We clean hospital rooms under contract, and our staff lose time waiting beside hand-pushed ultraviolet lamps.
We want a self-driving pulsed xenon disinfection robot that enters an empty room, raises its lamp and treats the room alone.

1. Volume: 200 a year. We run and repair them ourselves. One technician with hand tools must be able to change the lamp and reach the electronics.
2. It drives through 600 mm gaps beside beds and turns round in a 650 mm dead end. At most 1.4 m high when travelling, 2 m with the lamp raised, and 130 kg.
3. The lamp travels protected inside the machine and rises 500 mm, with its whole 400 mm light length above the body. Our protocol needs 450 J flashes, twice a second.
4. A 48 V battery gives two hours at 1100 W.
5. It mates with our docks: contacts 96 and 116 mm above the floor, 48 V, 15 A; infrared beacon at 154 mm; up to 60 N of push.
6. At least 0.7 m/s. It crosses 8 mm door sills, holds on a 1:12 ramp without power, and can be pushed away when dead.
7. Parked, it withstands a 110 N push 1.1 m above the floor and 250 N leant on top. Our ward stability test is 150 N from any side.
8. It stops for people and drops. Anyone entering stops the flashes, and so does a failed sensor or a pulled plug. The emergency stop follows IEC 60947-5-1. The closing lamp presses on a hand with at most 100 N.
9. It is wiped with disinfectant daily. Liquid spilt on top must not reach the lamp.
10. This is a premium product: uptime comes before purchase price, but covers must be cheap to replace.

The maker is a builder of service machines with its own assembly and electronics, and suppliers for machining, sheet metal, castings, extrusions, plastics, rubber, printing and welding.

The designer's answer:

**Narrow enough for the beds, wide enough to stand**

The 600 mm gap wants a narrow machine and the push at the top wants a wide one, so I start there. A 508 mm body leaves 46 mm on each side for steering error. If it were square it would sweep 718 mm when turning, too much for the dead end, so it is round. Two driven wheels on the centre line turn it on the spot. The stop button at the rear reaches about 273 mm from the axis, so the machine sweeps about 547 mm.

Wheels fixed rigidly beside rigid castors would hang free in a floor dip. If I sprang the castors instead, the navigation scanner would tilt. I therefore spring the drive wheels and fix five 50 mm castors as far out as they can swivel inside the skirt. Each drive wheel slides on two 16 mm ground columns in 70 mm ball bushings, because its centre lies 49 mm outside them. Two springs of 3.8 N/mm, squeezed from 130 to 109 mm, give 2 × 3.8 × 21 = 160 N. With 52 N of its own weight, a wheel presses with about 212 N.

Sideways, the castors alone hold about 1128 N × 116 mm / 1134 mm = 115 N at the collar, and less when they are turned inward. A 10 mm anti-roll bar makes the outer drive wheel help. I estimate its rate at 26 N/mm, and the worst tipping push at 124 N. The price is grip: one wheel in a 3 mm dip loses (7.6 + 26) × 3 = 101 N, about half its load, and beyond 6 mm it hangs.

The 1:12 ramp pulls with 94 N, or 94 × 0.0825 / 2 = 3.9 Nm per wheel. A bought 165 mm hub motor gives 7 Nm rated and 15 Nm peak, with no gearbox to maintain. Its spring-applied 6 Nm brakes hold 2 × 6 / 0.0825 = 145 N without current. A quarter-turn lever frees both through Bowden cables, and its switch disables the driver. At a sill, a shoe ahead of each castor lifts it until the wheel has only 3 mm left to climb.

**Raising glass without making a press**

The moving head weighs 8.2 kg. On a belt it would need a brake, and a broken belt would drop it 500 mm with 40 J. A Tr16 x 4 screw locks itself. It needs 80 × 4 / (2π × 0.35) = 146 Nmm, and the NEMA 23 stepper has about 700 Nmm at 450 rpm, which lifts at 30 mm/s. One stage is enough: a 132 mm carriage plus 500 mm of travel fits on 640 mm rails.

A screw that could also pull the head down would crush a hand. So the nut only pushes: the carriage rests on it through a rubber ring, and two shoulder screws leave 10 mm of float. The head closes with its own 80 N. If it meets something, the nut drops away, and after 4 mm a sensor sends the lift back up. After 7 mm a second one, wired straight to the driver's safe-torque-off input, takes the motor's current away.

Somebody leaning on the dome's front edge puts 250 N on the head, 312 mm in front of the screw. With the 60 N that hang on the lamp's axis, that is 250 × 0.312 + 60 × 0.112 = 85 Nm, or about 600 N on each of four rail blocks 71 mm apart in height. The lamp floor, 12 mm aluminium and 56 mm wide where it leaves the carriage, sees (250 × 295 + 60 × 95) / 1344 = 59 MPa, and across the screw holes behind at most 82 000 / 655 = 125 MPa. It yields at about 240 MPa.

**450 joules, and who may release them**

100 µF at 3 kV stores 450 J. Two flashes a second take 900 W from a 1000 W charger. The 48 V, 50 Ah battery holds 2400 Wh and lies between the wheels. Capacitor and charger weigh 8.3 kg; on the head they would double the moving mass, so they sit in an earthed steel box on the lower deck. Pulse leads and earth climb through the right drag chain, and signals through the left. Of the pulse circuit, only the trigger coil and its board ride with the lamp.

Software doesn't decide whether the lamp may fire. One wired loop runs through the head thermostat, stop button, three radar motion sensors, the dump resistor's thermal switch and the raised-lamp switch. It alone feeds the charger's enable, the trigger and the relay that keeps the capacitor from being discharged. Any open contact or pulled plug in it therefore stops the flashes and empties the capacitor. The radars look through the collar, so its paint has no metal flake.

A scanner on the roof would be in the lamp's way, so it looks out of a slot right round the body, with the cable ducts behind it. Range sensors watch for drops, feet and table edges. From 0.8 m/s at 1 m/s² the robot stops in about 0.4 m, including 0.1 s of delay. A contact edge covers the front 130 degrees of the skirt.

Under the dome, liquid falls into a gutter in the collar and leaves by two spouts. A 6 mm upstand and a gasket guard the lamp's opening.

**Made in two hundreds, opened by one technician**

At this volume the large covers are vacuum formed in 3 mm ABS, and the dome in ASA. Both body shells come off one tool, and a new shell takes a sheet, some trimming and the small parts bonded to it. Sixteen small lugs per robot, 3200 a year, justify an injection mould; single brackets behind the covers are printed in nylon. Chassis and decks are laser-cut steel; the thick lower ones put mass low and take threads directly. Slotted aluminium posts let panels and lift bolt on without drilling. The carriage and bearing blocks are milled, because rails and bearings need true faces.

Assembly goes upward: chassis, wheels, battery, base deck, frame, pulse tray, lift, panels, top deck, then the pulse box's lid, the covers, and last the lamp and dome. The lift is aligned on the bench and stands on the lower deck as one unit. Twelve screws inside the scanner slot hold the base and body shells, and a body shell slides off sideways after three. To change the lamp, the technician removes dome, drip cap, fan, filter and a small steady, then draws the lamp up through the crown; only two plugs are undone. The battery is the awkward job: it should slide out to the rear with its strap, but leads cross its way there and must be unplugged first. I want to try this on the first machine.

**Against the brief**

- *Gaps and turning:* met, 508 mm wide and 547 mm swept.
- *Height and mass:* met, 1268 mm stowed, 1768 mm raised, 115 kg.
- *Lamp:* met, 500 mm of rise; the arc's lower end stands 33 mm above the collar. Energy and rate are met by rating; whether the head then stays below its thermostat's 70 °C is to be tested.
- *Running time:* 2400 / 1100 = 2.2 h by calculation; to be tested on an aged battery. One that has lost 9% of its capacity misses the two hours, so a larger pack is needed before release.
- *Dock:* the strips and window are at the given heights, and the brakes hold 145 N against the 60 N push; docking and the 15 A are to be tested.
- *Speed and ramp:* met by calculation, 0.8 m/s, and 145 N of brake against 94 N.
- *Sills and pushing by hand:* to be tested. I estimate 210 N to cross 10 mm, against 240 N of grip at most, and 30 N to roll it with the brakes off.
- *110 N push:* holds by estimate, 124 N at worst; a castor may lift first. To be tested.
- *250 N on top:* the lamp floor is lightly stressed; the perforated dome and the head plate under it are to be tested.
- *150 N from any side:* missed. I expect 124 N at worst, and fore and aft the brakes slip at 145 N. A wider stance would cost clearance beside the beds, so before release the drive wheels' slides and the castors must lock once the robot stands, and free with the brakes; castors that locked at speed, in an emergency stop, could pitch it over. Parked, it then tips over its rear castors, at about 1128 × 160 / 1134 = 159 N if its weight is centred. An offset of 9 mm to the rear would use up that margin, so its centre of mass is to be measured, parts moved forward if need be, and the push tested.
- *People, drops and flash stop:* designed in, to be tested. A motion sensor that fails with its contact closed shows only in the check before each cycle, which must also run during the treatment. Sides and rear have no bumper, so it reverses only onto its dock, at 0.1 m/s.
- *Emergency stop:* not shown yet; the order for the 22 mm device must ask for its IEC 60947-5-1 certificate.
- *Closing force:* 80 N by weight, as long as one of the two nut sensors turns or stops the lift within the 10 mm of float; to be tested with each of them alone. The jolt of landing at 30 mm/s comes on top; if the two pass 100 N, the head must close more slowly. With only the first sensor, a fault in it would let the screw add up to 1000 × 2π × 0.35 / 4 = 550 N as the motor stalls. The second trips at 7 mm, which leaves 3 / 30 = 0.1 s to stop. The head then stays on the hand with its 80 N, and can be lifted by 3 mm at most; whether the hand comes free is to be tested too.
- *Wiping and spills:* to be tested; the buyer must name his disinfectants, as some crack ABS and acrylic.
- *Repair:* the lamp and electronics are within reach of hand tools; times are to be tested.
- *Price and uptime:* not costed, spare covers included; uptime is still to be worked out.

The model doesn't yet have the changes due before release: its drive wheels' slides and castors have no locks, its battery is no larger, and its motion sensors are checked only before each cycle.

design.py (build123d, millimetres) builds the pieces and their assembly, and ends with product, the parts list, where each made piece names the folder of its shop programs. Its other words: bodies: what moves as one, the first standing still; joins: how the copies of a body hold; joints: a tree, each at 0 in the pose drawn; holds_by: the pair that keeps a setting, or hand, or load; stops: copies that meet at the end of a range; couples: gears, screws, belts and cables; rolls: how it runs on the floor; springs: their two ends; cables: drawn only; order: each copy with the way it comes from, and how far; show: about six seconds of the product at work; along: threaded on before the wire is fixed; in_place: wound, tied or threaded where it sits; yearly: how many are made in a year; spec: the ratings, loads, sizes and flows of such a product; drives: what moves each axis; tools: tool points with their payload; unit: two parts of one bought reducer or screw. Part 1 of 4:

FILE: design.py
"""Self-navigating pulsed xenon disinfection robot: a round differential-drive base, and a flash lamp that rises 500 mm out of its body.

The rear seam faces -y, the robot drives toward +y, and the wheel axis lies along x."""
import functools
import math

from build123d import *
from build123d.topology.shape_core import SkipClean


def quad(x, y, centre=(0, 0)):
    """The four corners of a rectangle about centre."""
    return [(centre[0] + i * x, centre[1] + j * y) for i, j in ((1, 1), (-1, 1), (-1, -1), (1, -1))]


def around(r, angles):
    """Points on a circle."""
    return [(r * math.cos(math.radians(a)), r * math.sin(math.radians(a))) for a in angles]


def moved(spots, by):
    return [(x + by[0], y + by[1]) for x, y in spots]


# Standard sizes, by thread: pitch, clearance hole, and heads (across, high, key)
PITCH = {3: 0.5, 4: 0.7, 5: 0.8, 6: 1, 8: 1.25}
CLEAR = {3: 3.4, 4: 4.5, 5: 5.5, 6: 6.6, 8: 9}
CAP_HEAD = {3: (5.5, 3, 2.5), 4: (7, 4, 3), 5: (8.5, 5, 4), 6: (10, 6, 5), 8: (13, 8, 6)}
BUTTON_HEAD = {3: (5.7, 1.65, 2), 4: (7.6, 2.2, 2.5), 6: (10.5, 3.3, 4), 8: (14, 4.4, 5)}
INSERT_D, INSERT_L = 5, 6  # M4 heat-set insert
CLINCH = {3: (4.2, 6.3, 1.5), 4: (5.4, 7.9, 2), 5: (6.4, 8.7, 2)}  # self-clinching nuts: hole, across, high
LEAD_IN, SHEET_T, CORNER_R = 0.5, 2, 3

# Covers, from the floor up
WALL, SEAM, DRAFT = 3, 1, 3
SKIRT_Z, SKIRT_H, SKIRT_RISE, SKIRT_EDGE = 38, 21, 10, 6  # its height at the rear
SKIRT_OPEN_R, LUG_R, LUG_W, LUG_ANGLES = 240, 218, 26, (30, 65, 115, 150, 210, 270, 330)
BASE_Z, BASE_H, BASE_R, BASE_EDGE, BASE_LIP_R, LIP_SLOPE = 60, 215, 250, 7, 241, 15
RISE = BASE_R * math.tan(math.radians(SKIRT_RISE))
SKIRT_Y = -RISE * math.tan(math.radians(DRAFT))  # so that the drafted wall meets the base flush all round
CONTACT_W, CONTACT_H, CONTACT_ZS = 84, 12, (96, 116)
CONTACT_T, CONTACT_R, CONTACT_CROWN = 1, 251.2, 8.5
CONTACT_BACK, CONTACT_SCREW_Y = 224, 231
DOCK_EYE, DOCK_EYE_Z, DOCK_EYE_BODY = (5, 12), 154, (12, 10, 16)
DOCK_EYE_PLAY = 0.4  # in its printed pocket
CAMERA, CAMERA_Z, CAMERA_Y, CAMERA_SCREW_X = (90, 25, 25), 178, 220, 22.5  # depth camera in the front
POD, POD_Z, POD_WALL, POD_WINDOW, POD_SPREAD = (56, 52), 227, 2.5, (46, 42, 5), 20  # three range sensors above it
POD_SEAT, POD_TILT, POD_NICHE, POD_LEAD_D, POD_DRAFT = (237.5, 9), 45, (40, 16), 7, 1
EDGE_Z, EDGE_H, EDGE_T, EDGE_ARC, EDGE_LEAD_ANGLE, EDGE_LEAD_Z, EDGE_LEAD_D = 8, 30, 7, 130, 76, 16, 7  # contact edge on the front of the skirt
POWER_BUTTON, POWER_BUTTON_D = (-165, -148), 19
BODY_Z, BODY_H, BODY_R = 311, 733, 252.5
FLAT_X, FLAT_Z0, FLAT_Z1, RAMP, RAMP_ROOT, RAMP_EDGE = 216, 108, 648, 30, 30, 25
SIDE_PANEL, SIDE_PANEL_R = (236, 510, 1), 20
STRIP_W, STRIP_WING = 20, 8
LABEL_Z, LABEL_H, LABEL_ARC, LABEL_FROM, LABEL_T = 326, 116, 23, 244, 0.5
RING_Z, RING_H, RING_R, RING_T, GLUE_LINE, BAND_ARC = BODY_Z + BODY_H + SEAM, 27, 254, 4, 0.1, 359.8
COLLAR_Z, COLLAR_H, COLLAR_MID_R, COLLAR_TOP_R = RING_Z + RING_H, 124, 245, 226
CREST, CREST_IN_R, LEDGE_R, SINK = 7, 218, 213.5, 3
COLLAR_HOLE_R, UPSTAND_R, UPSTAND_H, GUTTER_R, GUTTER_DEPTH = 88, 106, 6, 196, 8
SPOUT_R, SPOUT_DROP, SPOUT_EDGE, SPOUT_ANGLES = 16, 2, 6, (62, 118)
STOP_Z, STOP_HOLE, STOP_HEAD_D, STOP_BEZEL_D = 57, 22.3, 35, 37  # 22 mm panel device, IEC 60947-5-1
SCREEN, SCREEN_DEPTH, SCREEN_WINDOW, SCREEN_WINDOW_Z, BEZEL_RIM = (122, 76, 10), 20, (136, 88), 60, 6
DOME_Z, DOME_H, DOME_R, DOME_RIM, DOME_EDGE = COLLAR_Z + COLLAR_H, 72, 203, 27, 8
VENT_D, VENT_PITCH, VENT_RINGS, VENT_SECTORS = 3, 10, range(2, 18), 6

# Chassis and running gear
CHASSIS_Z, CHASSIS_T, CHASSIS_R, DECK_R = 66, 6, 243.5, 244
FLOOR_Z = CHASSIS_Z + CHASSIS_T
WHEEL_D, WHEEL_W, HUB_D, TRACK = 165, 50, 132, 380
AXLE_Z, AXLE_D, AXLE_AF, AXLE_END_X = WHEEL_D / 2, 16, 13, 119
WHEEL_NOTCH, AXLE_NOTCH = (160, 90), (98, 30)  # the motor's lead stays in the notch at full droop
TRAVEL, BUMP_T, BUMP_D = 10, 3, 22
COLUMN_X, COLUMN_Y, COLUMN_D, COLUMN_TOP_D, COLUMN_RELIEF, COLUMN_TOMMY = 141, 55, 16, 22, (15.2, 2), (5, 150)
BUSH_D, BUSH_L, BUSH_PLAY, BUSH_LIP = 28, 70, 0.03, (17, 3)  # long linear ball bushing LM16LUU, in an H7 seat up to a lip
CARRIER_Z, CARRIER, CARRIER_BOSS_W = FLOOR_Z + BUMP_T + TRAVEL, (38, 150, BUSH_L + BUSH_LIP[1]), 52
CARRIER_DROP = CARRIER_Z - (AXLE_Z - AXLE_AF / 2 + 0.5)  # the cap bears on the axle's flat, 0.5 clear of the carrier
AXLE_CAP_T, AXLE_CAP_HOLES = 12, quad(10, 17)
AXLE_CAP_Z = AXLE_Z - AXLE_AF / 2 - AXLE_CAP_T
# The anti-roll bar ties the two slides with 26 N/mm, so that the drive wheels steady the robot sideways: 110 N at the collar heel it by 0.6 degrees, and a wheel in a 3 mm dip keeps half its load
ROLL_BAR_D, ROLL_BAR_Y, ROLL_BAR_R, ROLL_BAR_TIP = 10, 85, 25, 14
SADDLE, SADDLE_X, SADDLE_HOLES, SADDLE_PINCH = (20, 44, 17), 98, [(0, -15), (0, 15)], 0.4
ROLL_BAR_Z, SADDLES = CHASSIS_Z - SADDLE[2], [(SADDLE_X, ROLL_BAR_Y), (-SADDLE_X, ROLL_BAR_Y)]
EYE_D, EYE_W, EYE_WALL, EYE_DROP = 18, 16, 5, AXLE_CAP_Z - ROLL_BAR_Z
# 3.8 N/mm: 79 N each, so that a wheel presses with 210 N, its own weight included, and 715 N stay on the castors. With those trailing, it bears 130 N at the collar from any side
# With the wheels hanging, the springs stand 11 proud; the base deck's own weight and the column screws draw it down on them
SPRING_D, SPRING_WIRE, SPRING_COILS, SPRING_FREE = 31, 3, 10, 130
CASTORS = [(0, 197), *quad(131, 148)[:2], *quad(100, 176)[2:]]  # five, as under a drip stand, and as far out as they can swivel inside the skirt
CASTOR_NUMBERS = range(1, len(CASTORS) + 1)
CASTOR_PLATE, CASTOR_HOLES = (58, 58, 4.5), quad(22, 22)
CASTOR_D, CASTOR_W, CASTOR_TRAIL, CASTOR_CROWN_Z = 50, 20, 15, CHASSIS_Z - CASTOR_PLATE[2] - 6.95
# At a 10 mm sill the shoe ahead of each wheel lifts it by 7, and the wheel climbs the last 3: 210 N at either end of the robot, against 240 N of grip and 364 N at peak torque
SHOE_W, SHOE_HEEL, SHOE_TOE = 30, (-4, 3), (36, 12)  # (y, z) of the ends of its sole
CLIFF, CLIFF_HOLES = (18, 14, 10), [(-14, 0), (14, 0)]
CLIFFS, EDGE_LEAD_HOLE = sorted(quad(40, 218)[2:] + quad(172, 143)[2:]), (56, 223)  # under the chassis: behind the rear castors, and outboard of them
RELEASE_AT, RELEASE_D, RELEASE_AF, RELEASE_L, RELEASE_LEVER = (150, 160), 22, 20, 36, (50, 12, 6)  # the brakes' hand lever lies in the slot, under the lidar's beam
BRAKE_ARM, BRAKE_ARM_X = (16, 100, 3), 162.5
LEAD_HOLE_D, LEAD_BUSH = 9, (12, 7, 6)  # its flange, bore and barrel
POST, POST_SLOT, POST_LIP, POST_CORE, POST_THREAD = 30, 8.2, 2.2, 6.8, 26  # 30 x 30 profile, 8 mm slot
BASE_POSTS, FRAME_X, FRAME_Y = quad(165, 115), 120, 180
FRAME_POSTS = quad(FRAME_X, FRAME_Y)
REAR_POSTS = FRAME_POSTS[2:]
BLOCK_R, BLOCK_ANGLES, BLOCK_W, BLOCK_H, BLOCK_BOSS_D, RIB, TAPER = 230, range(30, 360, 60), 28, 12, 9, 2, 0.6
BLOCK_SPOTS, SKIRT_HOLES = around(BLOCK_R, BLOCK_ANGLES), around(BLOCK_R, LUG_ANGLES)
SKIRT_SPOTS, SKIRT_STANDOFF, STUD_L = moved(SKIRT_HOLES, (0, SKIRT_Y)), CHASSIS_Z - SKIRT_Z - WALL, 6
BATTERY, BATTERY_PAD, BATTERY_SOCKET = (184, 300, 183), (90, 280, 4), (70, -165, 150)
TRAY_L, TRAY_SIDE, STRAP_W, STRAP_HOLES = 352, 25, 100, quad(35, 166)
WHEEL_DRIVER, WHEEL_DRIVER_AT, WHEEL_DRIVER_HOLES = (130, 31, 97), (0, 196), [(-70, 0), (70, 0)]
EARTH_POINT, BOX_EARTH, LAMP_EARTH = (105, -105), (135, -45), (46, -55)  # on chassis, pulse lid and lamp floor
BASE_DECK_Z, DECK_T, LINER_T = 267, 4, 3
SLOT_Z = BASE_DECK_Z + DECK_T
LIDAR_AT, LIDAR_W, LIDAR_Z, LIDAR_HOLES = (0, 187), 60, 221, quad(20, 18)
LIDAR_BRACKET_W, LIDAR_BRACKET_HOLES = 52, quad(47, 16)
REAR_SENSOR, REAR_SENSOR_AT, REAR_SENSOR_HOLES = (44, 16, 16), (0, -162), [(-27, 0), (27, 0)]
SPACER_D, DUCTS, DUCT_D, DUCT_SPIGOT_D, DUCT_BORE = 20, [(70, -166), (-70, -166)], 35, 31, 27

# Frame
LOWER_DECK_Z, MIDDLE_DECK_Z, TOP_DECK_Z, UPPER_DECK_T = BODY_Z + LINER_T, 545, 1025, 3
FRAME_Z, TOP_Z = LOWER_DECK_Z + DECK_T, TOP_DECK_Z + UPPER_DECK_T
MIDDLE_DECK_W, MIDDLE_DECK_Y = 410, -68  # it ends behind the pulse lid
INTAKES, INTAKE_SLOT = [(x, 190) for x in range(-72, 73, 18)], (44, 10)
SPEAKER, SPEAKER_AT, SPEAKER_HOLES, SOUND_SLOT = (60, 40, 22), (0, -198), [(-35, 0), (35, 0)], (44, 5)
LOOM_HOLES, LOOM_HOLE_D, TOP_LOOM_HOLE = [(170, -105), (-170, -105)], 56, (-170, -70)
BRACKET_LEG, BRACKET_W, BRACKET_HOLE = 34, 26, 21
FOOT_R, FOOT_SPREAD = BLOCK_R + BODY_R - BASE_R, 72  # the lugs of the body shells
LUG_SCREW_ROOM, DRIVER_HOLE_D = 9, 6  # for a shell screw's head, and in line with it for a straight driver
FOOT_ANGLES, HOOK_ANGLES = ([side + k * FOOT_SPREAD for side in (0, 180) for k in ks] for ks in ((-1, 0, 1), (-1, 1)))
FOOT_SPOTS, HOOK_Z = around(FOOT_R, FOOT_ANGLES), TOP_DECK_Z - BLOCK_H - 0.5
TOP_DECK_R, TOP_DECK_L = BODY_R - WALL - SEAM, 492  # its rim backs the shells, its flats the seam strips
PILLAR_R, PILLAR_ANGLES, PILLAR_D, PILLAR_THREAD = 208, (0, 45, 135, 180, 225, 315), 12, 12
PILLAR_L = COLLAR_Z + COLLAR_H - SINK - WALL - TOP_Z
LED_BAND_Z, LED_BAND_H, LED_BAND_T, LED_SCREW_Z, LED_Z, LED_H = 1042, 28, 1, 1048, 1055, 10
RADAR, RADAR_R, RADAR_ANGLES, RADAR_HOLES, RADAR_STANDOFF = (14, 40, 28), 196, (30, 150, 270), [(0, -25), (0, 25)], 50  # wholly above the LED band
RADAR_Z = TOP_Z + RADAR_STANDOFF
ANTENNA_AT, ANTENNA_HOLES = (-185, 35), [(0, -15), (0, 15)]

# Pulse supply
BOX_W, BOX_Y0, BOX_Y1, BOX_H, BOX_FLANGE = 310, -73, 150, 162, 20
BOX_LID_HOLES = [(x, y) for x in (-167, 167) for y in (-50, 125)]
BOX_VENTS, BOX_VENT = [(x, z) for x in range(-126, 127, 14) for z in (45, 105)], (46, 6)
SUPPLY_GLANDS, LAMP_SOCKETS, SIGNAL_SOCKET, GLAND_D = [(-58, 94), (-32, 94)], [(-58, 132), (-32, 132)], (25, 116), 16  # in the tray's right and left walls
PLUG_L, SOCKET_L = 25, 8  # a mated plug outside the wall, and the socket's barrel
CAPACITOR, CAPACITOR_AT, CAPACITOR_HOLES = (110, 190, 105), (-73, 42), quad(40, 101)
CHARGER, CHARGER_AT, CHARGER_HOLES = (110, 140, 140), (80, 72), quad(62, 50)
CHOKE_AT, CHOKE_HOLES = (100, -36), [(-36, 0), (36, 0)]
RELAY_AT, RELAY_HOLES = (32, -36), [(0, -24), (0, 24)]
RESISTOR_AT, RESISTOR_HOLES = (42, 140), [(-20, -11), (20, 11)]  # (y, z) on the left wall
FAN, FAN_T, FAN_HOLES, FILTER_T = 120, 25, quad(52.5, 52.5), 15  # 120 mm fan, holes on a 105 square

# Lamp lift
STROKE, SCREW_D, SCREW_LEAD, SCREW_Y = 500, 16, 4, -112
PLATE_T, PLATE_Z0, PLATE_Z1, PLATE_STEP_Z, PLATE_FOOT_W, PLATE_LEG_W = 8, 400, 1176, 565, 160, 80
PLATE_W, PLATE_Y = 2 * FRAME_X + POST, POST / 2 - FRAME_Y + PLATE_T
PLATE_BOLTS = [(x, z) for z in (600, 800, 1000) for x in (-FRAME_X, FRAME_X)]
RAIL, RAIL_X, RAIL_Z, RAIL_L, RAIL_PITCH, RAIL_END = 15, 55, 502, 640, 60, 20  # size 15 profile rail, ISO 12090
RAIL_HOLES = range(RAIL_END, RAIL_L, RAIL_PITCH)
RUNNER, RUNNER_H, RUNNER_HOLES, RUNNER_THREAD = (34, 61), 28, quad(13, 13), 5
CARRIAGE_Z, CARRIAGE_H, CARRIAGE_W, CARRIAGE_T, BOSS_W = 508, 132, 152, 12, 56
BOSS_Y = SCREW_Y - PLATE_Y - RUNNER_H
RUNNERS = quad(RAIL_X, (CARRIAGE_H - RUNNER[1]) / 2, (0, CARRIAGE_H / 2))
RUNNER_SCREWS = [spot for runner in RUNNERS for spot in moved(RUNNER_HOLES, runner)]
NUT_D, NUT_L, NUT_FLANGE_T, NUT_HOLES, SCREW_HOLE_D = 28, 27, 12, around(19, (30, 210)), 20  # Tr16 flange nut, holes on a 38 circle
NUT_PIN_D, NUT_PIN_L, NUT_PIN_THREAD, NUT_PIN_HEAD = 6, 25, 9.5, (10, 4.5, 3)  # shoulder screws, ISO 7379: the carriage can rise 10 off the nut before their heads catch it
NUT_GAP, NUT_FLOAT, NUT_NOSE_D, NUT_SENSORS = 3, 0.5, 25, [(-4, 20), (4, 17)]  # in the boss's left and right sides: they trip when the nut has dropped by 4 and by 7
NUT_SENSOR_GAP, SENSOR_RELIEF, SENSOR_RELIEF_X = 0.5, (18, 8, 20), -14  # the relief keeps the carriage's metal away from the sensor's face, and lets a feeler in
NUT_Z, BUFFER_D, BUFFER_BORE, BUFFER_T = CARRIAGE_Z - NUT_GAP, 27, 18, 6
NUT_SEAT_DEPTH = NUT_L + BUFFER_T - NUT_GAP
BEARING_BORE, BEARING_D, BEARING_W, BEARING_RING_D = 10, 26, 8, 15.1  # 6000, in H7 seats
HOUSING_Z, HOUSING_H, HOUSING_W, HOUSING_BACK = 405, 72, 60, SCREW_Y - PLATE_Y
MOTOR_W, MOTOR_PILOT, MOTOR_HOLES = 57, 38.1, quad(23.57, 23.57)  # NEMA 23 face
CHAMBER_D, CHAMBER_H, SHOULDER_D, KEY_HOLE_D, KEY_HOLE_ZS = 38.2, 50, 22, 8, (17, 35)
HOUSING_BOLTS, HOUSING_DOWELS, DOWEL_D = quad(20, 16, (0, 42)), [(-20, 42), (20, 42)], 5
DOWEL_HOLE_D, CLOCKING_HOLE_D = DOWEL_D + 0.02, DOWEL_D + 0.2  # in the back plate: the first dowel locates the housing, the second only clocks it
CAP_T, CAP_HOLE_D, CAP_HOLES = 5, 18, quad(20, 22)
THRUST_Z, SPACER_RING_D, SPACER_RING_L = HOUSING_Z + HOUSING_H - 2 * BEARING_W, 14, 5
SCREW_Z0, SCREW_END_D, COUPLING_Z, COUPLING = HOUSING_Z + 26, 8, HOUSING_Z + 11, (25, 30)
LAMP_Z, LAMP_PLATE_R, LAMP_PLATE_T, TAIL_HOLES = CARRIAGE_Z + CARRIAGE_H, 84, 12, quad(20, 9)
TOP_BLOCK_Z, TOP_BLOCK_H, TOP_BLOCK_NOSE, TOP_SEAT_DEPTH = LAMP_Z + LAMP_PLATE_T + STROKE + BUFFER_T, 16, 20, 11
TOP_BLOCK_BOLTS, TOP_BEARING_Z = [(-18, TOP_BLOCK_H / 2), (18, TOP_BLOCK_H / 2)], TOP_BLOCK_Z + 6
LIMITS = [(-28, 514), (-28, 1134), (28, 1134)]  # (x, z): stowed, raised, and the interlock of the flash
TUBE_R, TUBE_T, TUBE_Z0, TUBE_Z1, TUBE_GAP = 90, 1.5, 556, 1186, 72
FLANGE_R, FLANGE_T, FLANGE_HOLES = 112, 3, around(104, (-30, 50, 130, 210))
CHAIN_R, CHAIN_D, CHAIN_Y, CHAIN_Z, CHAIN_END = 45, 14, -130, 574, (20, 18, 24)
CHAIN_X = (CARRIAGE_W / 2 + PLATE_W / 2) / 2
CHAIN_BRACKET_L, CHAIN_BRACKET_H, CHAIN_BRACKET_Y, CHAIN_BRACKET_ZS = 44, 32, SCREW_Y - BOSS_Y + CARRIAGE_T / 2 - CHAIN_Y, (-8, 8)
CHAIN_END_HOLES, CHAIN_TONGUE = [(-6, 0), (6, 0)], 16

# Lamp head
SLEEVE_D, SLEEVE_WALL, SEAT_D, SEAT_DEPTH, GASKET_D, GASKET_IN_D, GASKET_T, SQUEEZE = 100, 2.5, 102.5, 7, 102, 90, 4, 0.9  # the seats take a drawn tube that is 2% over size
FLOOR_HOLE_D = 68  # the ceramic holder bridges it, and the air passes on both sides
ROD_R, ROD_D, ROD_BORE, ROD_THREAD, ROD_FOOT, ROD_HEAD, TOMMY_D = 72, 14, 8, 12, 12, 27, 3
RODS, CROWN_Z = around(ROD_R, range(0, 360, 90)), DOME_Z - LAMP_PLATE_T
ROD_L = CROWN_Z - LAMP_Z - LAMP_PLATE_T
HOLDER_H, HOLDER_FLANGE, HOLDER_HOLES, SOCKET_DEPTH = 34, (88, 24, 5), [(0, -39), (0, 39)], 16
WELL_D, WELL_BORE, WELL_L = 12, 5, 20
LAMP_D, LAMP_L, LAMP_CAP, LAMP_TIP, RETURN_D = 14, 500, (56, 18, 20), (8, 14), 5
LAMP_PINS, LAMP_PIN_D = [(0, 22), (0, 0), (0, -22)], 4  # anode, trigger, return: 18 clear between them
CROWN_HOLE_D, CROWN_CHAMFER = 72, 3
STEADY_T, STEADY_W, STEADY_SPAN, STEADY_DROP, STEADY_FOOT, STEADY_HOLES = 0.8, 18, 60, 17, 48.5, [(-42, 0), (42, 0)]
DRIP_R, DRIP_T, DRIP_GAP = 90, 1.5, 10
HEAD_SOCKET, HEAD_SOCKET_AT, HEAD_SOCKET_HOLES = (32, 20, 16), (0, 112), [(-21, 0), (21, 0)]
HEAD_PLATE_R, HEAD_PLATE_T, TAB_ANGLES, TAB_W, TAB_H, TAB_SAG, TAB_SCREW_Z = 190, 3, range(18, 360, 72), 22, 20, 0.35, 12
DOME_SCREW_ANGLES = TAB_ANGLES[:3]
CAP_GASKET, DOME_WASHER = (198, 190, 4), (9, 4.2, 1)
COIL_AT, COIL_HOLES = (56, 0), [(0, -27), (0, 27)]

# Electrics. Panels and boards have their own (u, v); a board's plugs are listed by reference
PANEL, PANEL_Z, PANEL_BOLTS = (2 * FRAME_Y + POST, 300), 750, quad(FRAME_Y, 120)
BOARD_T, STANDOFF_L = 1.6, 10
POWER_BOARD, POWER_BOARD_AT, POWER_BOARD_HOLES = (130, 100), (-85, -45), quad(60, 45)
POWER_PLUGS = {"J1": (10, 34), "J2": (-42, 34), "J3": (42, 16), "J4": (-38, -34), "J5": (38, -34), "J6": (0, -34)}
CONTROL_BOARD, CONTROL_BOARD_AT, CONTROL_BOARD_HOLES = (150, 110), (82, 0), quad(70, 50)
CONTROL_PLUGS = {
    **{name: (u, 48) for name, u in (("J1", -56), ("J2", -41), ("J6", -23), ("J5", -2), ("J16", 15), ("J17", 32), ("J3", 48), ("J4", 60))},
    **{name: (u, -48) for name, u in (("J7", -56), ("J8", -38), ("J9", -20), ("J18", -8), ("J10", 6), ("J11", 24), ("J12", 42))},
    "J13": (-68, 14), "J14": (-68, -14), "J15": (66, 0),
}
TRIGGER_BOARD, TRIGGER_BOARD_AT, TRIGGER_BOARD_HOLES = (36, 76), (-57, 0), quad(12, 33)
TRIGGER_PLUGS = {"J1": (0, 24), "J2": (8, -24), "J3": (-7, -24), "J4": (7, -14), "J5": (-7, 0)}
CONTACTOR_AT, CONTACTOR_HOLES = (45, -100), [(0, -28), (0, 28)]
CONVERTER, CONVERTER_AT, CONVERTER_HOLES = (100, 70, 32), (85, -10), [(-56, 0), (56, 0)]
LIFT_DRIVER, LIFT_DRIVER_AT, LIFT_DRIVER_HOLES = (104, 75, 34), (85, 85), [(-58, 0), (58, 0)]
COMPUTER, COMPUTER_AT, COMPUTER_HOLES = (125, 150, 45), (-80, 0), quad(40, 82)
POWER_ANCHOR, SIGNAL_ANCHOR = ([(side * (CHAIN_Y + 2 * CHAIN_R - CHAIN_BRACKET_Y), CHAIN_Z + STROKE / 2 - PANEL_Z + z) for z in CHAIN_BRACKET_ZS] for side in (1, -1))

# Where the screws of the larger plates go
CASTOR_SCREWS = [spot for castor in CASTORS for spot in moved(CASTOR_HOLES, castor)]
COLUMNS = [(side * COLUMN_X, side * y) for side in (1, -1) for y in (COLUMN_Y, -COLUMN_Y)]
BRACKET_SCREWS = quad(FRAME_X - POST / 2 - BRACKET_HOLE, FRAME_Y)[2:]
PULSE_SCREWS = moved(CAPACITOR_HOLES, CAPACITOR_AT) + moved(CHARGER_HOLES, CHARGER_AT) + moved(CHOKE_HOLES, CHOKE_AT) + moved(RELAY_HOLES, RELAY_AT)
DRIVER_SCREWS, COMPUTER_SCREWS = moved(WHEEL_DRIVER_HOLES, WHEEL_DRIVER_AT), moved(COMPUTER_HOLES, COMPUTER_AT)
POWER_UNIT_SCREWS = moved(CONTACTOR_HOLES, CONTACTOR_AT) + moved(CONVERTER_HOLES, CONVERTER_AT) + moved(LIFT_DRIVER_HOLES, LIFT_DRIVER_AT)
RADAR_SCREWS = [tuple((Rot(0, 0, a) * Pos(RADAR_R + x, y)).position)[:2] for a in RADAR_ANGLES for x, y in RADAR_HOLES]
CLIFF_SCREWS = [spot for cliff in CLIFFS for spot in moved(CLIFF_HOLES, cliff)]
SADDLE_SCREWS = [spot for saddle in SADDLES for spot in moved(SADDLE_HOLES, saddle)]
REAR_SENSOR_SCREWS, SPEAKER_SCREWS = moved(REAR_SENSOR_HOLES, REAR_SENSOR_AT), moved(SPEAKER_HOLES, SPEAKER_AT)
ANTENNA_SCREWS, HEAD_SOCKET_SCREWS = moved(ANTENNA_HOLES, ANTENNA_AT), moved(HEAD_SOCKET_HOLES, HEAD_SOCKET_AT)

# Tapped holes of the flat plates, by thread
CHASSIS_TAPS = {6: CASTOR_SCREWS + STRAP_HOLES + SADDLE_SCREWS, 5: [EARTH_POINT], 4: DRIVER_SCREWS + SKIRT_SPOTS, 3: CLIFF_SCREWS}
BASE_DECK_TAPS = {4: moved(LIDAR_BRACKET_HOLES, LIDAR_AT), 3: REAR_SENSOR_SCREWS}
LOWER_DECK_TAPS = {4: PULSE_SCREWS, 3: SPEAKER_SCREWS}
TOP_DECK_TAPS = {3: RADAR_SCREWS + ANTENNA_SCREWS}
BACK_PLATE_TAPS = {4: [(x, RAIL_Z + z) for x in (-RAIL_X, RAIL_X) for z in RAIL_HOLES]}
BACK_PLATE_BOLTS = moved(HOUSING_BOLTS, (0, HOUSING_Z)) + moved(TOP_BLOCK_BOLTS, (0, TOP_BLOCK_Z))

# Sheet that is thinner than its screws takes clinch nuts, by thread
TOP_DECK_NUTS, LID_NUTS = {4: FLANGE_HOLES}, {4: FAN_HOLES, 5: [BOX_EARTH]}
POWER_PANEL_NUTS = {4: POWER_UNIT_SCREWS + POWER_ANCHOR, 3: moved(POWER_BOARD_HOLES, POWER_BOARD_AT)}
SIGNAL_PANEL_NUTS = {4: COMPUTER_SCREWS + SIGNAL_ANCHOR, 3: moved(CONTROL_BOARD_HOLES, CONTROL_BOARD_AT)}

UP, DOWN = (Align.CENTER, Align.CENTER, Align.MIN), (Align.CENTER, Align.CENTER, Align.MAX)


# Features that many pieces share

def holes(d, spots, face=Plane.XY, depth=None):
    """Holes in the piece being built, at spots on that face: right through, or blind to depth."""
    with Locations(face), Locations(*spots):
        if depth:
            Cylinder(d / 2, depth, align=DOWN, mode=Mode.SUBTRACT)
        else:
            Hole(d / 2)


def tapped(d, spots, face, depth):
    """Blind metric threads; the core hole runs three pitches on."""
    holes(d, spots, face, depth)
    holes(d - PITCH[d], spots, face, depth + 3 * PITCH[d])


def tapped_through(threads):
    for d, spots in threads.items():
        holes(d, spots)


def clinch_holes(nuts, face=Plane.XY, depth=None):
    for d, spots in nuts.items():
        holes(CLINCH[d][0], spots, face, depth)


def seat(d, spots, face, depth):
    """A bore with its lead-in chamfer."""
    holes(d, spots, face, depth)
    with Locations(face), Locations(*spots):
        Cone(d / 2, d / 2 + LEAD_IN, LEAD_IN, align=DOWN, mode=Mode.SUBTRACT)


def block(size, at=(0, 0, 0), mode=Mode.ADD):
    """A box that stands on the point at."""
    with Locations(at):
        Box(*size, align=UP, mode=mode)


def peg(d, length, at=(0, 0, 0), mode=Mode.ADD):
    """A cylinder that stands on the point or plane at."""
    with Locations(at):
        Cylinder(d / 2, length, align=UP, mode=mode)


def half_section(outline):
    """The (radius, z) outline of a round piece, ready to revolve."""
    with BuildSketch(Plane.XZ) as section:
        Polygon(*outline, align=None)
    return section.sketch


def bent(middle, t, radii=None):
    """The section of a sheet t thick along the line middle; the inside radii are t unless they are given."""
    with BuildSketch() as section:
        with BuildLine():
            FilletPolyline(*middle, radius=[r + t / 2 for r in radii or [t] * (len(middle) - 2)])
        trace(line_width=t)
    return section.sketch


def hat(inside, height, foot):
    """The middle line of a strap over something that is inside wide and height high; its feet end at foot."""
    x, low, high = (inside + SHEET_T) / 2, SHEET_T / 2, height + SHEET_T / 2
    return [(-foot, low), (-x, low), (-x, high), (x, high), (x, low), (foot, low)]


def washer(outer, bore, t):
    with BuildPart() as ring:
        peg(outer, t)
        holes(bore, [(0, 0)])
    return ring.part


def band(r, t, height, arc):
    """A strip rolled to the inside radius r, from +x round through arc."""
    with BuildPart() as strip:
        revolve(half_section([(r, 0), (r + t, 0), (r + t, height), (r, height)]), Axis.Z, arc)
    return strip.part


def facing(direction, origin):
    """An upright plane that looks along the level direction; its y is the height."""
    return Plane(origin, x_dir=Vector(0, 0, 1).cross(Vector(direction)), z_dir=direction)


# Covers: thermoformed 3 mm skins. Each form is the solid inside the skin, inset from its outer face

def sloping_seam(z, turn=0):
    """The plane between skirt and base, z high at the rear."""
    return Plane(Rot(0, 0, turn) * Pos(0, 0, z + RISE) * Rot(SKIRT_RISE, 0, 0))


def skirt_r(z):
    """The skirt's outside radius, z above its floor."""
    return BASE_R - (SKIRT_H + RISE - z) * math.tan(math.radians(DRAFT))


def skirt_form(inset, past=0):
    top = SKIRT_H + 2 * RISE + 1 + past
    with BuildPart() as form:
        with BuildSketch(Plane.XZ) as section:
            Polygon((0, inset), (skirt_r(inset) - inset, inset), (skirt_r(top) - inset, top), (0, top), align=None)
            fillet(section.vertices().group_by(Axis.Y)[0].sort_by(Axis.X)[-1], SKIRT_EDGE - inset)
        revolve(axis=Axis.Z)
    return form.part


SKIRT_RIM = sloping_seam(SKIRT_H + SKIRT_Y * RISE / BASE_R)
EDGE_LEAD_FACE = Plane(Rot(0, 0, EDGE_LEAD_ANGLE) * facing((1, 0, 0), (skirt_r(EDGE_LEAD_Z), 0, EDGE_LEAD_Z)).location)


def skirt_opening():
    """The floor of the skirt is open for the wheels, but for seven lugs."""
    with BuildSketch() as opening:
        Circle(SKIRT_OPEN_R)
        with Locations(*[Rot(0, 0, a) * Pos(LUG_R, 0) for a in LUG_ANGLES]):
            Rectangle(LUG_W, LUG_W, align=(Align.MIN, Align.CENTER), mode=Mode.SUBTRACT)
        fillet(opening.vertices().filter_by(lambda v: math.hypot(v.X, v.Y) > 1), 5)
    return opening.sketch


def make_skirt():
    with BuildPart() as skirt:
        add(skirt_form(0))
        add(skirt_form(WALL, 1), mode=Mode.SUBTRACT)
        split(bisect_by=SKIRT_RIM, keep=Keep.BOTTOM)
        extrude(skirt_opening(), SKIRT_H, mode=Mode.SUBTRACT)
        holes(CLEAR[4], SKIRT_HOLES)
        holes(EDGE_LEAD_D, [(0, 0)], EDGE_LEAD_FACE.offset(1), 2 * WALL)
    return skirt.part


def base_form(inset, past=0):
    """A drum whose top rises inward, which gives the lip its draft."""
    slope, r = math.tan(math.radians(LIP_SLOPE)), BASE_R - inset
    apex = BASE_H + slope * BASE_LIP_R - inset / math.cos(math.radians(LIP_SLOPE))
    with BuildPart() as form:
        with BuildSketch(Plane.XZ) as section:
            Polygon((0, -past), (r, -past), (r, apex - slope * r), (0, apex), align=None)
            fillet(section.vertices().group_by(Axis.X)[-1].sort_by(Axis.Y)[-1], BASE_EDGE - inset)
        revolve(axis=Axis.Z)
    return form.part


def rear_windows():
    with BuildSketch() as windows:
        with Locations(*[(0, z - BASE_Z) for z in CONTACT_ZS]):
            RectangleRounded(CONTACT_W + 2, CONTACT_H + 1, 1.5)
        with Locations((0, DOCK_EYE_Z - BASE_Z)):
            SlotOverall(DOCK_EYE[1], DOCK_EYE[0], rotation=90)
    return windows.sketch


def front_window():
    with BuildSketch() as window:
        with Locations((0, CAMERA_Z - BASE_Z)):
            SlotOverall(CAMERA[0] + 1, CAMERA[2] + 1)
    return window.sketch


def pod_window(more=0):
    with BuildSketch() as window:
        RectangleRounded(POD_WINDOW[0] + 2 * more, POD_WINDOW[1] + 2 * more, POD_WINDOW[2] + more)
    return window.sketch


def base_shell(windows, seam):
    """Half of the base, on the -y side; its top lip hooks over the base deck."""
    with BuildPart() as shell:
        add(base_form(0))
        add(base_form(WALL, 1), mode=Mode.SUBTRACT)
        holes(2 * BASE_LIP_R, [(0, 0)])
        split(bisect_by=Plane.XZ.offset(SEAM / 2))
        split(bisect_by=seam)
        extrude(Plane.XZ * windows, RING_R, mode=Mode.SUBTRACT)
    return shell.part


def make_rear_base_shell():
    return base_shell(rear_windows(), sloping_seam(0))


def make_front_base_shell():
    with BuildPart() as shell:
        add(base_shell(front_window(), sloping_seam(0, 180)))
        for turn in (-POD_SPREAD, 0, POD_SPREAD):
            extrude(Rot(0, 0, turn) * (Plane.XZ * Pos(0, POD_Z - BASE_Z) * pod_window()), RING_R, mode=Mode.SUBTRACT)
    return shell.part


def make_cover_lug():
    """A cored moulding that is bonded inside a shell; its boss takes a brass insert."""
    shell_r, core_l = BASE_R - WALL, BLOCK_H - INSERT_L
    with BuildSketch() as plan:
        with Locations((BLOCK_R - BLOCK_BOSS_D / 2, 0)):
            RectangleRounded(2 * BLOCK_W, BLOCK_W, 2 * RIB, align=(Align.MIN, Align.CENTER))
        Circle(shell_r, mode=Mode.INTERSECT)
    with BuildSketch() as pocket:
        offset(plan.sketch, -RIB)
        with Locations((BLOCK_R, 0)):
            Circle(BLOCK_BOSS_D / 2, mode=Mode.SUBTRACT)
        fillet(pocket.vertices().filter_by(lambda v: v.X > shell_r - 2 * RIB or abs(v.Y) < BLOCK_BOSS_D / 2), 1)
    with BuildPart() as coring:
        extrude(pocket.sketch, BLOCK_H - RIB, taper=TAPER)
        fillet(coring.edges().group_by(Axis.Z)[-1], 0.3 * RIB)
    with BuildPart() as lug:
        extrude(plan.sketch, BLOCK_H, taper=TAPER)
        add(coring.part, mode=Mode.SUBTRACT)
        holes(INSERT_D, [(BLOCK_R, 0)])
        with Locations((BLOCK_R, 0, INSERT_L)):  # the core pin's draft
            Cone(INSERT_D / 2, INSERT_D / 2 + core_l * math.tan(math.radians(TAPER)), core_l, align=UP, mode=Mode.SUBTRACT)
    return lug.part


def contact_line():
    """The middle line of a charging strip: two legs, and a crown that follows the base."""
    x, slope = (CONTACT_W - CONTACT_T) / 2, math.radians(CONTACT_CROWN)
    apex = (CONTACT_R - CONTACT_T / 2) / math.cos(slope)
    knee = apex - x * math.tan(slope)
    return [(-x, -CONTACT_BACK), (-x, -knee), (0, -apex), (x, -knee), (x, -CONTACT_BACK)]


CONTACT_RADII = [CONTACT_T, CONTACT_R - CONTACT_T, CONTACT_T]


def make_charging_strip():
    with BuildPart() as strip:
        extrude(bent(contact_line(), CONTACT_T, CONTACT_RADII), CONTACT_H / 2, both=True)
        holes(CLEAR[4], [(-CONTACT_SCREW_Y, 0)], Plane.YZ)
    return strip.part


def make_contact_block():
    """Insulator behind the rear shell: two noses back the strips, and a pocket holds the docking receiver."""
    width, low, top = CONTACT_W - 2 * CONTACT_T, CONTACT_ZS[0] - 10, DOCK_EYE_Z + DOCK_EYE[1]
    with BuildPart() as insulator:
        block((width, 30, CONTACT_ZS[1] + CONTACT_H - low), (0, -CONTACT_BACK - 15, low))
        block((3 * DOCK_EYE_BODY[0], 22, top - low), (0, -CONTACT_BACK - 22, low))
        peg(2 * (BASE_R - WALL), top, mode=Mode.INTERSECT)
        for z in CONTACT_ZS:
            with BuildSketch(Plane.XY.offset(z)) as nose:
                Circle(CONTACT_R - CONTACT_T - 0.2)
                with Locations((0, -BASE_R)):
                    Rectangle(width, 24, mode=Mode.INTERSECT)
                fillet(nose.vertices().group_by(Axis.Y)[0], 1.5)
            extrude(amount=CONTACT_H / 2, both=True)
        for side in (1, -1):
            holes(INSERT_D, [(-side * CONTACT_SCREW_Y, z) for z in CONTACT_ZS], facing((side, 0, 0), (side * width / 2, 0, 0)), INSERT_L + 3)
        block((DOCK_EYE_BODY[0] + DOCK_EYE_PLAY, 40, DOCK_EYE_BODY[2] + DOCK_EYE_PLAY), (0, -BASE_R, DOCK_EYE_Z - (DOCK_EYE_BODY[2] + DOCK_EYE_PLAY) / 2), Mode.SUBTRACT)
    return insulator.part


def make_camera_holder():
    """Bonded behind the front window."""
    back = facing((0, -1, 0), (0, CAMERA_Y - 4, 0))
    with BuildPart() as holder:
        with BuildSketch(back):
            SlotOverall(CAMERA[0] + 14, CAMERA[2] + 14)
        extrude(amount=-40)
        Cylinder(BASE_R - WALL, 2 * CAMERA[2], mode=Mode.INTERSECT)
        with BuildSketch(back.offset(-4)):
            SlotOverall(CAMERA[0] + 0.6, CAMERA[2] + 0.6)
        extrude(amount=-40, mode=Mode.SUBTRACT)
        holes(CLEAR[3], [(-CAMERA_SCREW_X, 0), (CAMERA_SCREW_X, 0)], back)
        holes(14, [(0, 0)], back)
    return holder.part


POD_FACE, POD_BACK_R = Plane(Pos(0, *POD_SEAT) * Rot(-90 - POD_TILT, 0, 0)), BASE_R - WALL - POD_WALL


def pod_niche(more=0):
    """The niche, or the skin round it; its flanks open toward the mouth."""
    mouth, rear, front = POD_WINDOW[1] / 2 - WALL, POD_SEAT[0] - POD_NICHE[1], BASE_R + 0.5
    upper, lower = (tuple(POD_FACE.from_local_coords((0, side * POD_NICHE[1] / 2)))[1:] for side in (-1, 1))
    flank = [(POD_NICHE[0] / 2 + more + (y - POD_SEAT[0]) * math.tan(math.radians(POD_DRAFT)), y) for y in (rear, front)]
    with BuildPart() as niche:
        with BuildSketch(Plane.YZ):
            Polygon(lower, (front, -mouth), (front, mouth), upper, align=None)
            if more:
                offset(amount=more, kind=Kind.INTERSECTION)
        extrude(amount=POD[0] / 2, both=True)
        with BuildSketch():
            Polygon(*flank, *[(-x, y) for x, y in reversed(flank)], align=None)
        extrude(amount=POD[1] / 2, both=True, mode=Mode.INTERSECT)
        fillet(niche.edges().filter_by(lambda edge: edge.center().Y < BASE_R), 0.8 + more)
    return niche.part

def make_sensor_pod():
    """A moulding that is bonded into a front window. From its niche a range sensor sees 15 to 75 degrees below level, or above it where the pod is upside down."""
    back = facing((0, 1, 0), (0, POD_SEAT[0], 0))
    with BuildPart() as pod:
        with BuildSketch(back):
            RectangleRounded(*POD, 2 * POD_WINDOW[2])
        extrude(amount=RING_R - POD_SEAT[0])
        Cylinder(BASE_R - WALL, 2 * POD[1], mode=Mode.INTERSECT)
        extrude(back * pod_window(-0.3), RING_R - POD_SEAT[0])
        Cylinder(BASE_R, 2 * POD[1], mode=Mode.INTERSECT)
        Cylinder(POD_BACK_R, 2 * POD[1], mode=Mode.SUBTRACT)
        add(pod_niche(POD_WALL) & Cylinder(POD_BACK_R, 2 * POD[1], mode=Mode.PRIVATE))
        fillet([edge for face in pod.faces() for rim in face.inner_wires() for edge in rim.edges() if edge.center().Y < POD_BACK_R + 0.1], POD_WALL / 2)
        add(pod_niche(), mode=Mode.SUBTRACT)
        holes(CLEAR[3], CLIFF_HOLES, POD_FACE, 2 * POD_WALL)
        holes(POD_LEAD_D, [(0, 0)], POD_FACE, 2 * POD_WALL)
    return pod.part


def make_lower_liner():
    with BuildPart() as liner:
        peg(2 * (BASE_LIP_R - SEAM), LINER_T)
        holes(SPACER_D + 1, BASE_POSTS)
        holes(DUCT_D + 1, DUCTS)
        holes(BUTTON_HEAD[6][0] + 1.5, COLUMNS)
        holes(POWER_BUTTON_D + 4, [POWER_BUTTON])
        holes(RELEASE_D + 7, [RELEASE_AT])
        holes(CLEAR[5], BASE_DECK_TAPS[4])
        holes(CLEAR[3], REAR_SENSOR_SCREWS)
        holes(LEAD_HOLE_D, [REAR_SENSOR_AT])
        holes(LUG_SCREW_ROOM, BLOCK_SPOTS)
        holes(DRIVER_HOLE_D, FOOT_SPOTS)
        block((LIDAR_W + 2, LIDAR_W + 2, LINER_T), LIDAR_AT, Mode.SUBTRACT)
    return liner.part


def intakes():
    """Cooling air comes in from the lidar slot, and the speaker sounds into it."""
    with BuildSketch() as slots:
        with Locations(*INTAKES):
            SlotOverall(*INTAKE_SLOT, rotation=90)
        with Locations(SPEAKER_AT), GridLocations(0, 2 * SOUND_SLOT[1], 1, 3):
            SlotOverall(*SOUND_SLOT)
    return slots.sketch


def make_upper_liner():
    with BuildPart() as liner:
        peg(2 * (DECK_R + 2), LINER_T)
        holes(SPACER_D + 1, BASE_POSTS)
        holes(DUCT_D + 1, DUCTS)
        holes(BUTTON_HEAD[8][0] + 2, FRAME_POSTS)
        holes(CLEAR[5], PULSE_SCREWS + SPEAKER_SCREWS)
        holes(LUG_SCREW_ROOM, FOOT_SPOTS)
        holes(DRIVER_HOLE_D, BLOCK_SPOTS)
        extrude(intakes(), LINER_T, mode=Mode.SUBTRACT)
    return liner.part


def body_form(inset, past=0):
    """Half of the drum, on the +x side, with its flat recess and ramped ends."""
    slope, shift, run = math.tan(math.radians(RAMP)), inset * math.tan(math.radians(RAMP / 2)), 50
    x, z0, z1 = FLAT_X - inset, FLAT_Z0 - shift, FLAT_Z1 + shift
    with BuildPart() as form:
        with BuildSketch(Plane.XY.offset(-past)):
            Circle(BODY_R - inset)
            Rectangle(RING_R, 2 * RING_R, align=(Align.MIN, Align.CENTER), mode=Mode.INTERSECT)
        extrude(amount=BODY_H + 2 * past)
        with BuildSketch(Plane.XZ) as recess:
            Polygon((x + run, z0 - run / slope), (x + run, z1 + run / slope), (x, z1), (x, z0), align=None)
            fillet(recess.vertices().group_by(Axis.X)[0], RAMP_ROOT + inset)
        extrude(amount=BODY_R, both=True, mode=Mode.SUBTRACT)
        fillet([edge for face in form.faces() for rim in face.inner_wires() for edge in rim.edges()], RAMP_EDGE - inset)
    return form.part


def make_body_shell():
    with BuildPart() as shell:
        add(body_form(0))
        add(body_form(WALL, 1), mode=Mode.SUBTRACT)
        split(bisect_by=Plane.YZ.offset(STRIP_W / 2))
    return shell.part


def make_side_panel():
    with BuildPart() as panel:
        with BuildSketch():
            RectangleRounded(*SIDE_PANEL[:2], SIDE_PANEL_R)
        extrude(amount=SIDE_PANEL[2])
    return panel.part


def strip_outline():
    """Section of the seam strip, face toward -y: it lies flush between the shells, and its wings reach behind them."""
    edge, tip = STRIP_W / 2 - 0.1, STRIP_W / 2 + STRIP_WING
    behind = lambda x: round(BODY_R - math.sqrt((BODY_R - WALL) ** 2 - x**2) + 0.02, 2)
    half = [(edge, 0), (edge, behind(edge)), (tip, behind(tip)), (tip, 5.5), (edge - 2, 5.5), (edge - 2, 2)]
    return half + [(-x, y) for x, y in reversed(half)]


def make_seam_strip():
    with BuildPart() as strip:
        with BuildSketch():
            Polygon(*strip_outline(), align=None)
        extrude(amount=BODY_H)
    return strip.part


def make_rating_plate():
    return band(BODY_R, LABEL_T, LABEL_H, LABEL_ARC)


def make_light_ring():
    return band(RING_R - RING_T, RING_T, RING_H - GLUE_LINE, BAND_ARC)


def led_band_angles():
    """Where the pillars lie along the band, whose seam is at the front."""
    return [(a - 90) % 360 for a in PILLAR_ANGLES]


def make_led_band():
    r = PILLAR_R + PILLAR_D / 2
    with BuildPart() as carrier:
        add(band(r, LED_BAND_T, LED_BAND_H, BAND_ARC))
        for x, y in around(r + 2 * LED_BAND_T, led_band_angles()):
            holes(CLEAR[3], [(0, LED_SCREW_Z - LED_BAND_Z)], facing((x, y, 0), (x, y, 0)), 4 * LED_BAND_T)
    return carrier.part


BULGE = Edge.make_three_point_arc((RING_R, 0), (COLLAR_MID_R, COLLAR_H / 2), (COLLAR_TOP_R, COLLAR_H))


def below(line, t):
    """The corners of the line that runs t under a line of (radius, z) corners, which leads inward."""
    corners = [Vector(p) for p in line]
    downs = [Vector(0, 0, 1).cross(b - a).normalized() for a, b in zip(corners, corners[1:])]
    return [p + (m + n) * (t / (1 + m.dot(n))) for p, m, n in zip(corners, downs[:1] + downs, downs + downs[-1:])]


def collar_section(inset, past=0):
    """A bulged cone with a rounded crest, and a sunk ledge in which the dome sits. Under the dome a gutter falls outward from the upstand round the lamp's hole."""
    top, ledge = COLLAR_H - inset, COLLAR_H - SINK
    gutter = [(GUTTER_R, ledge), (GUTTER_R - GUTTER_DEPTH, ledge - GUTTER_DEPTH), (UPSTAND_R + UPSTAND_H, ledge - UPSTAND_H), (UPSTAND_R, ledge)]
    deck = below([(COLLAR_TOP_R, COLLAR_H), (CREST_IN_R, COLLAR_H), (LEDGE_R, ledge), *gutter, (0, ledge)], inset)[1:]
    heights = [k * (top + past) / 6 - past for k in range(7)]
    flank = [(BULGE.arc_center.X + math.sqrt((BULGE.radius - inset) ** 2 - (z - BULGE.arc_center.Y) ** 2), z) for z in heights]
    with BuildSketch(Plane.XZ) as section:
        with BuildLine():
            Spline(*flank)
            Polyline(flank[-1], *deck, (0, -past), flank[0])
        make_face()
        fillet(section.vertices().group_by(Axis.Y)[-1], CREST - inset)
        for corner, hollow in zip(deck[1:], (True, False, True, True, False)):
            fillet(section.vertices().sort_by_distance(corner)[0], WALL + inset if hollow else CREST - inset)
    return section.sketch


def collar_form(inset, past=0):
    """Two open spouts in the front of the crest drain the gutter to the outside."""
    root, r = GUTTER_R - GUTTER_DEPTH - SPOUT_R / 2, SPOUT_R + inset
    with BuildPart() as spout:
        with BuildSketch():
            with BuildLine():
                nose = CenterArc((root, 0), r, 90, 90)
                Polyline(nose @ 1, (RING_R, 0), (RING_R, r), nose @ 0)
            make_face()
        revolve(axis=Axis.X)
    with BuildPart() as form:
        revolve(collar_section(inset, past), Axis.Z)
        with Locations(*[Rot(0, 0, a) * Pos(0, 0, COLLAR_H - SINK - GUTTER_DEPTH - SPOUT_DROP + SPOUT_R) for a in SPOUT_ANGLES]):
            add(spout.part, mode=Mode.SUBTRACT)
        fillet(form.edges(Select.NEW), SPOUT_EDGE - inset)
    return form.part


def collar_face(side, z=COLLAR_H / 2):
    """The plane that touches the collar z up, at the front (1) or the rear (-1)."""
    lean = math.asin((z - BULGE.arc_center.Y) / BULGE.radius)
    return facing((0, side, 0), (0, side * (BULGE.arc_center.X + BULGE.radius * math.cos(lean)), z)).rotated((side * math.degrees(lean), 0, 0))


def screen_window(more=0):
    with BuildSketch() as window:
        with Locations((0, SCREEN_WINDOW_Z)):
            RectangleRounded(SCREEN_WINDOW[0] + 2 * more, SCREEN_WINDOW[1] + 2 * more, 5 + more)
    return window.sketch


def make_collar():
    with BuildPart() as collar:
        add(collar_form(0))
        add(collar_form(WALL, 1), mode=Mode.SUBTRACT)
        holes(2 * COLLAR_HOLE_R, [(0, 0)])
        holes(CLEAR[4], around(PILLAR_R, PILLAR_ANGLES))
        holes(STOP_HOLE, [(0, 0)], collar_face(-1, STOP_Z).offset(1), 3 * WALL)
        extrude(facing((0, 1, 0), (0, LEDGE_R, 0)) * screen_window(), 50, mode=Mode.SUBTRACT)
    return collar.part


def make_screen_bezel():
    """Its rim is bonded on the collar, and its well holds the touch screen."""
    front, back = facing((0, 1, 0), (0, PILLAR_R, 0)), collar_face(1).offset(-SCREEN_DEPTH)
    with BuildPart() as bezel:
        extrude(front * screen_window(BEZEL_RIM), 60)
        revolve(collar_section(0), Axis.Z, mode=Mode.SUBTRACT)
        extrude(front * screen_window(-0.3), 60)
        revolve(collar_section(-1.5), Axis.Z, mode=Mode.INTERSECT)
        split(bisect_by=back.offset(-WALL))
        block((SCREEN[0] + 0.6, SCREEN[1] + 0.6, 2 * SCREEN_DEPTH), back, Mode.SUBTRACT)
        block((SCREEN[0] - 20, SCREEN[1] - 20, 2 * WALL), back.offset(-1.5 * WALL), Mode.SUBTRACT)
    return bezel.part


def dome_section(inset, past=0):
    """A spherical cap on an upright rim."""
    slope, rise = math.tan(math.radians(DRAFT)), DOME_H - DOME_RIM
    ball = ((DOME_R - DOME_RIM * slope) ** 2 + rise**2) / (2 * rise)
    with BuildSketch(Plane.XZ) as section:
        with Locations((0, DOME_H - ball)):
            Circle(ball - inset)
        Polygon((0, -past), (DOME_R - inset + past * slope, -past), (DOME_R - inset - 2 * DOME_H * slope, 2 * DOME_H), (0, 2 * DOME_H), align=None, mode=Mode.INTERSECT)
        fillet(section.vertices().sort_by(Axis.X)[-2], DOME_EDGE - inset)
    return section.sketch


def vent_spots():
    """The air holes of one sector of the dome: each ring has one more than the ring inside it."""
    step = 360 / VENT_SECTORS
    return [spot for k in VENT_RINGS for spot in around(k * VENT_PITCH, [step * (j + 0.5) / k for j in range(k)])]


def dome_seat(angle):
    """The plane that touches the dome's rim from outside, at a screw."""
    return Plane(Rot(0, 0, angle) * Pos(DOME_R - TAB_SCREW_Z * math.tan(math.radians(DRAFT)), 0, TAB_SCREW_Z) * Rot(0, 90 - DRAFT, 0))


def make_dome():
    with SkipClean():
        with BuildPart() as sector:
            revolve(dome_section(0), Axis.Z, 360 / VENT_SECTORS)
            revolve(dome_section(WALL, 1), Axis.Z, 360 / VENT_SECTORS, mode=Mode.SUBTRACT)
            holes(VENT_D, vent_spots(), Plane.XY.offset(DOME_H), DOME_H)
        with BuildPart() as dome:
            with PolarLocations(0, VENT_SECTORS):
                add(sector.part)
            with Locations(*[dome_seat(a) for a in DOME_SCREW_ANGLES]):
                Cylinder(CLEAR[4] / 2, 4 * WALL, mode=Mode.SUBTRACT)
    return dome.part


# Chassis and suspension

def make_chassis_plate():
    """Its rim backs the skirt, and the rear shell against the dock's push."""
    with BuildPart() as plate:
        with BuildSketch() as plan:
            with Locations((0, SKIRT_Y)):
                Circle(CHASSIS_R)
            for x, y in (WHEEL_NOTCH, AXLE_NOTCH):
                with PolarLocations(x, 2):
                    Rectangle(DECK_R, 2 * y, align=(Align.MIN, Align.CENTER), mode=Mode.SUBTRACT)
            fillet(plan.vertices(), CORNER_R)
        extrude(amount=CHASSIS_T)
        holes(CLEAR[8], BASE_POSTS)
        holes(CLEAR[6], COLUMNS)
        holes(DRIVER_HOLE_D, FOOT_SPOTS)
        holes(LEAD_HOLE_D, [*CLIFFS, EDGE_LEAD_HOLE])
        tapped_through(CHASSIS_TAPS)
    return plate.part


def post_outline():
    """Section of the slotted profile."""
    face, lip, mouth = POST / 2, POST / 2 - POST_LIP, POST_SLOT / 2
    slot = [(face - 1, face), (mouth, face), (mouth, lip), (8.25, lip), (8.25, 10.5), (3.75, 6)]
    side = slot + [(-x, y) for x, y in reversed(slot)]
    return [(x * c - y * s, x * s + y * c) for c, s in ((1, 0), (0, 1), (-1, 0), (0, -1)) for x, y in side]


def post(length):
    with BuildPart() as profile:
        with BuildSketch():
            Polygon(*post_outline(), align=None)
            Circle(POST_CORE / 2, mode=Mode.SUBTRACT)
        extrude(amount=length)
        for end in (Plane.XY.offset(length), Plane.YX):
            holes(8, [(0, 0)], end, POST_THREAD)
    return profile.part


def make_base_post():
    return post(BASE_DECK_Z - FLOOR_Z)


def make_frame_post():
    return post(TOP_DECK_Z - FRAME_Z)


COLUMN_L, COLUMN_SHOULDER, COLUMN_THREAD = BASE_DECK_Z - FLOOR_Z, CARRIER[2] + 2 * (TRAVEL + BUMP_T), 14


def column_outline():
    slide, top, (neck, width) = COLUMN_D / 2, COLUMN_TOP_D / 2, COLUMN_RELIEF
    relief = [(slide, COLUMN_SHOULDER - width), (neck / 2, COLUMN_SHOULDER - width), (neck / 2, COLUMN_SHOULDER)]
    return [(slide - 2 * LEAD_IN, 0), (slide, 2 * LEAD_IN), *relief, (top, COLUMN_SHOULDER), (top, COLUMN_L - LEAD_IN), (top - LEAD_IN, COLUMN_L)]


def make_guide_column():
    """The ball bushing runs on its hard, ground end; its shoulder is the upper stop, and its thick end guides the spring.
    The carrier spaces the two columns in their clearance holes, and a bar in the cross hole holds each while its screws are tightened."""
    with BuildPart() as column:
        revolve(half_section([(0, 0), *column_outline(), (0, COLUMN_L)]), Axis.Z)
        for end in (Plane.XY.offset(COLUMN_L), Plane.YX):
            tapped(6, [(0, 0)], end, COLUMN_THREAD)
        holes(COLUMN_TOMMY[0], [(0, COLUMN_TOMMY[1])], Plane.YZ)
    return column.part


BUSH_SPOTS, AXLE_SLOT_W, AXLE_SLOT_TOP = [(0, COLUMN_Y), (0, -COLUMN_Y)], AXLE_D + 0.1, AXLE_Z + AXLE_AF / 2 - CARRIER_Z


def carrier_plan():
    with BuildSketch() as plan:
        RectangleRounded(*CARRIER[:2], 6)
    return plan.sketch


def make_wheel_carrier():
    with BuildPart() as carrier:
        extrude(carrier_plan(), CARRIER[2])
        block((CARRIER[0], CARRIER_BOSS_W, CARRIER_DROP), (0, 0, -CARRIER_DROP))
        block((CARRIER[0], AXLE_SLOT_W, CARRIER_DROP + AXLE_SLOT_TOP), (0, 0, -CARRIER_DROP), Mode.SUBTRACT)
        seat(BUSH_D, BUSH_SPOTS, Plane((0, 0, 0), (1, 0, 0), (0, 0, -1)), BUSH_L)
        holes(BUSH_LIP[0], BUSH_SPOTS)
        tapped(6, AXLE_CAP_HOLES, Plane((0, 0, -CARRIER_DROP), (1, 0, 0), (0, 0, -1)), 16)
    return carrier.part


EYE_H, EYE_FACE = EYE_DROP + EYE_D / 2 + EYE_WALL, facing((0, 1, 0), (0, EYE_W / 2, -EYE_DROP))


def axle_cap_plan():
    with BuildSketch() as plan:
        RectangleRounded(CARRIER[0], CARRIER_BOSS_W, CORNER_R)
    return plan.sketch


def make_axle_cap():
    """The eye under it takes one arm of the anti-roll bar, in a bush."""
    with BuildPart() as cap:
        extrude(axle_cap_plan(), AXLE_CAP_T)
        block((CARRIER[0], EYE_W, EYE_H), (0, 0, -EYE_H))
        holes(CLEAR[6], AXLE_CAP_HOLES)
        seat(EYE_D, [(0, 0)], EYE_FACE, EYE_W)
    return cap.part


def make_roll_bar():
    """Both wheels rise and droop freely together; one alone twists it."""
    with BuildPart() as bar:
        with BuildLine():
            FilletPolyline((COLUMN_X, -ROLL_BAR_TIP), (COLUMN_X, ROLL_BAR_Y), (-COLUMN_X, ROLL_BAR_Y), (-COLUMN_X, -ROLL_BAR_TIP), radius=ROLL_BAR_R)
        with BuildSketch(facing((0, 1, 0), (COLUMN_X, -ROLL_BAR_TIP, 0))):
            Circle(ROLL_BAR_D / 2)
        sweep()
        chamfer(bar.edges().group_by(Axis.Y)[0], 2 * LEAD_IN)
    return bar.part


def saddle_outline():
    with BuildSketch(Plane.YZ) as outline:
        Rectangle(*SADDLE[1:], align=(Align.CENTER, Align.MIN))
        Circle((EYE_D - SADDLE_PINCH) / 2, mode=Mode.SUBTRACT)
        fillet(outline.vertices(), 2 * LEAD_IN)
    return outline.sketch


def make_bar_saddle():
    """Two of them clamp a greased bush, in which the anti-roll bar turns."""
    with BuildPart() as saddle:
        extrude(saddle_outline(), SADDLE[0] / 2, both=True)
        holes(CLEAR[6], SADDLE_HOLES)
    return saddle.part
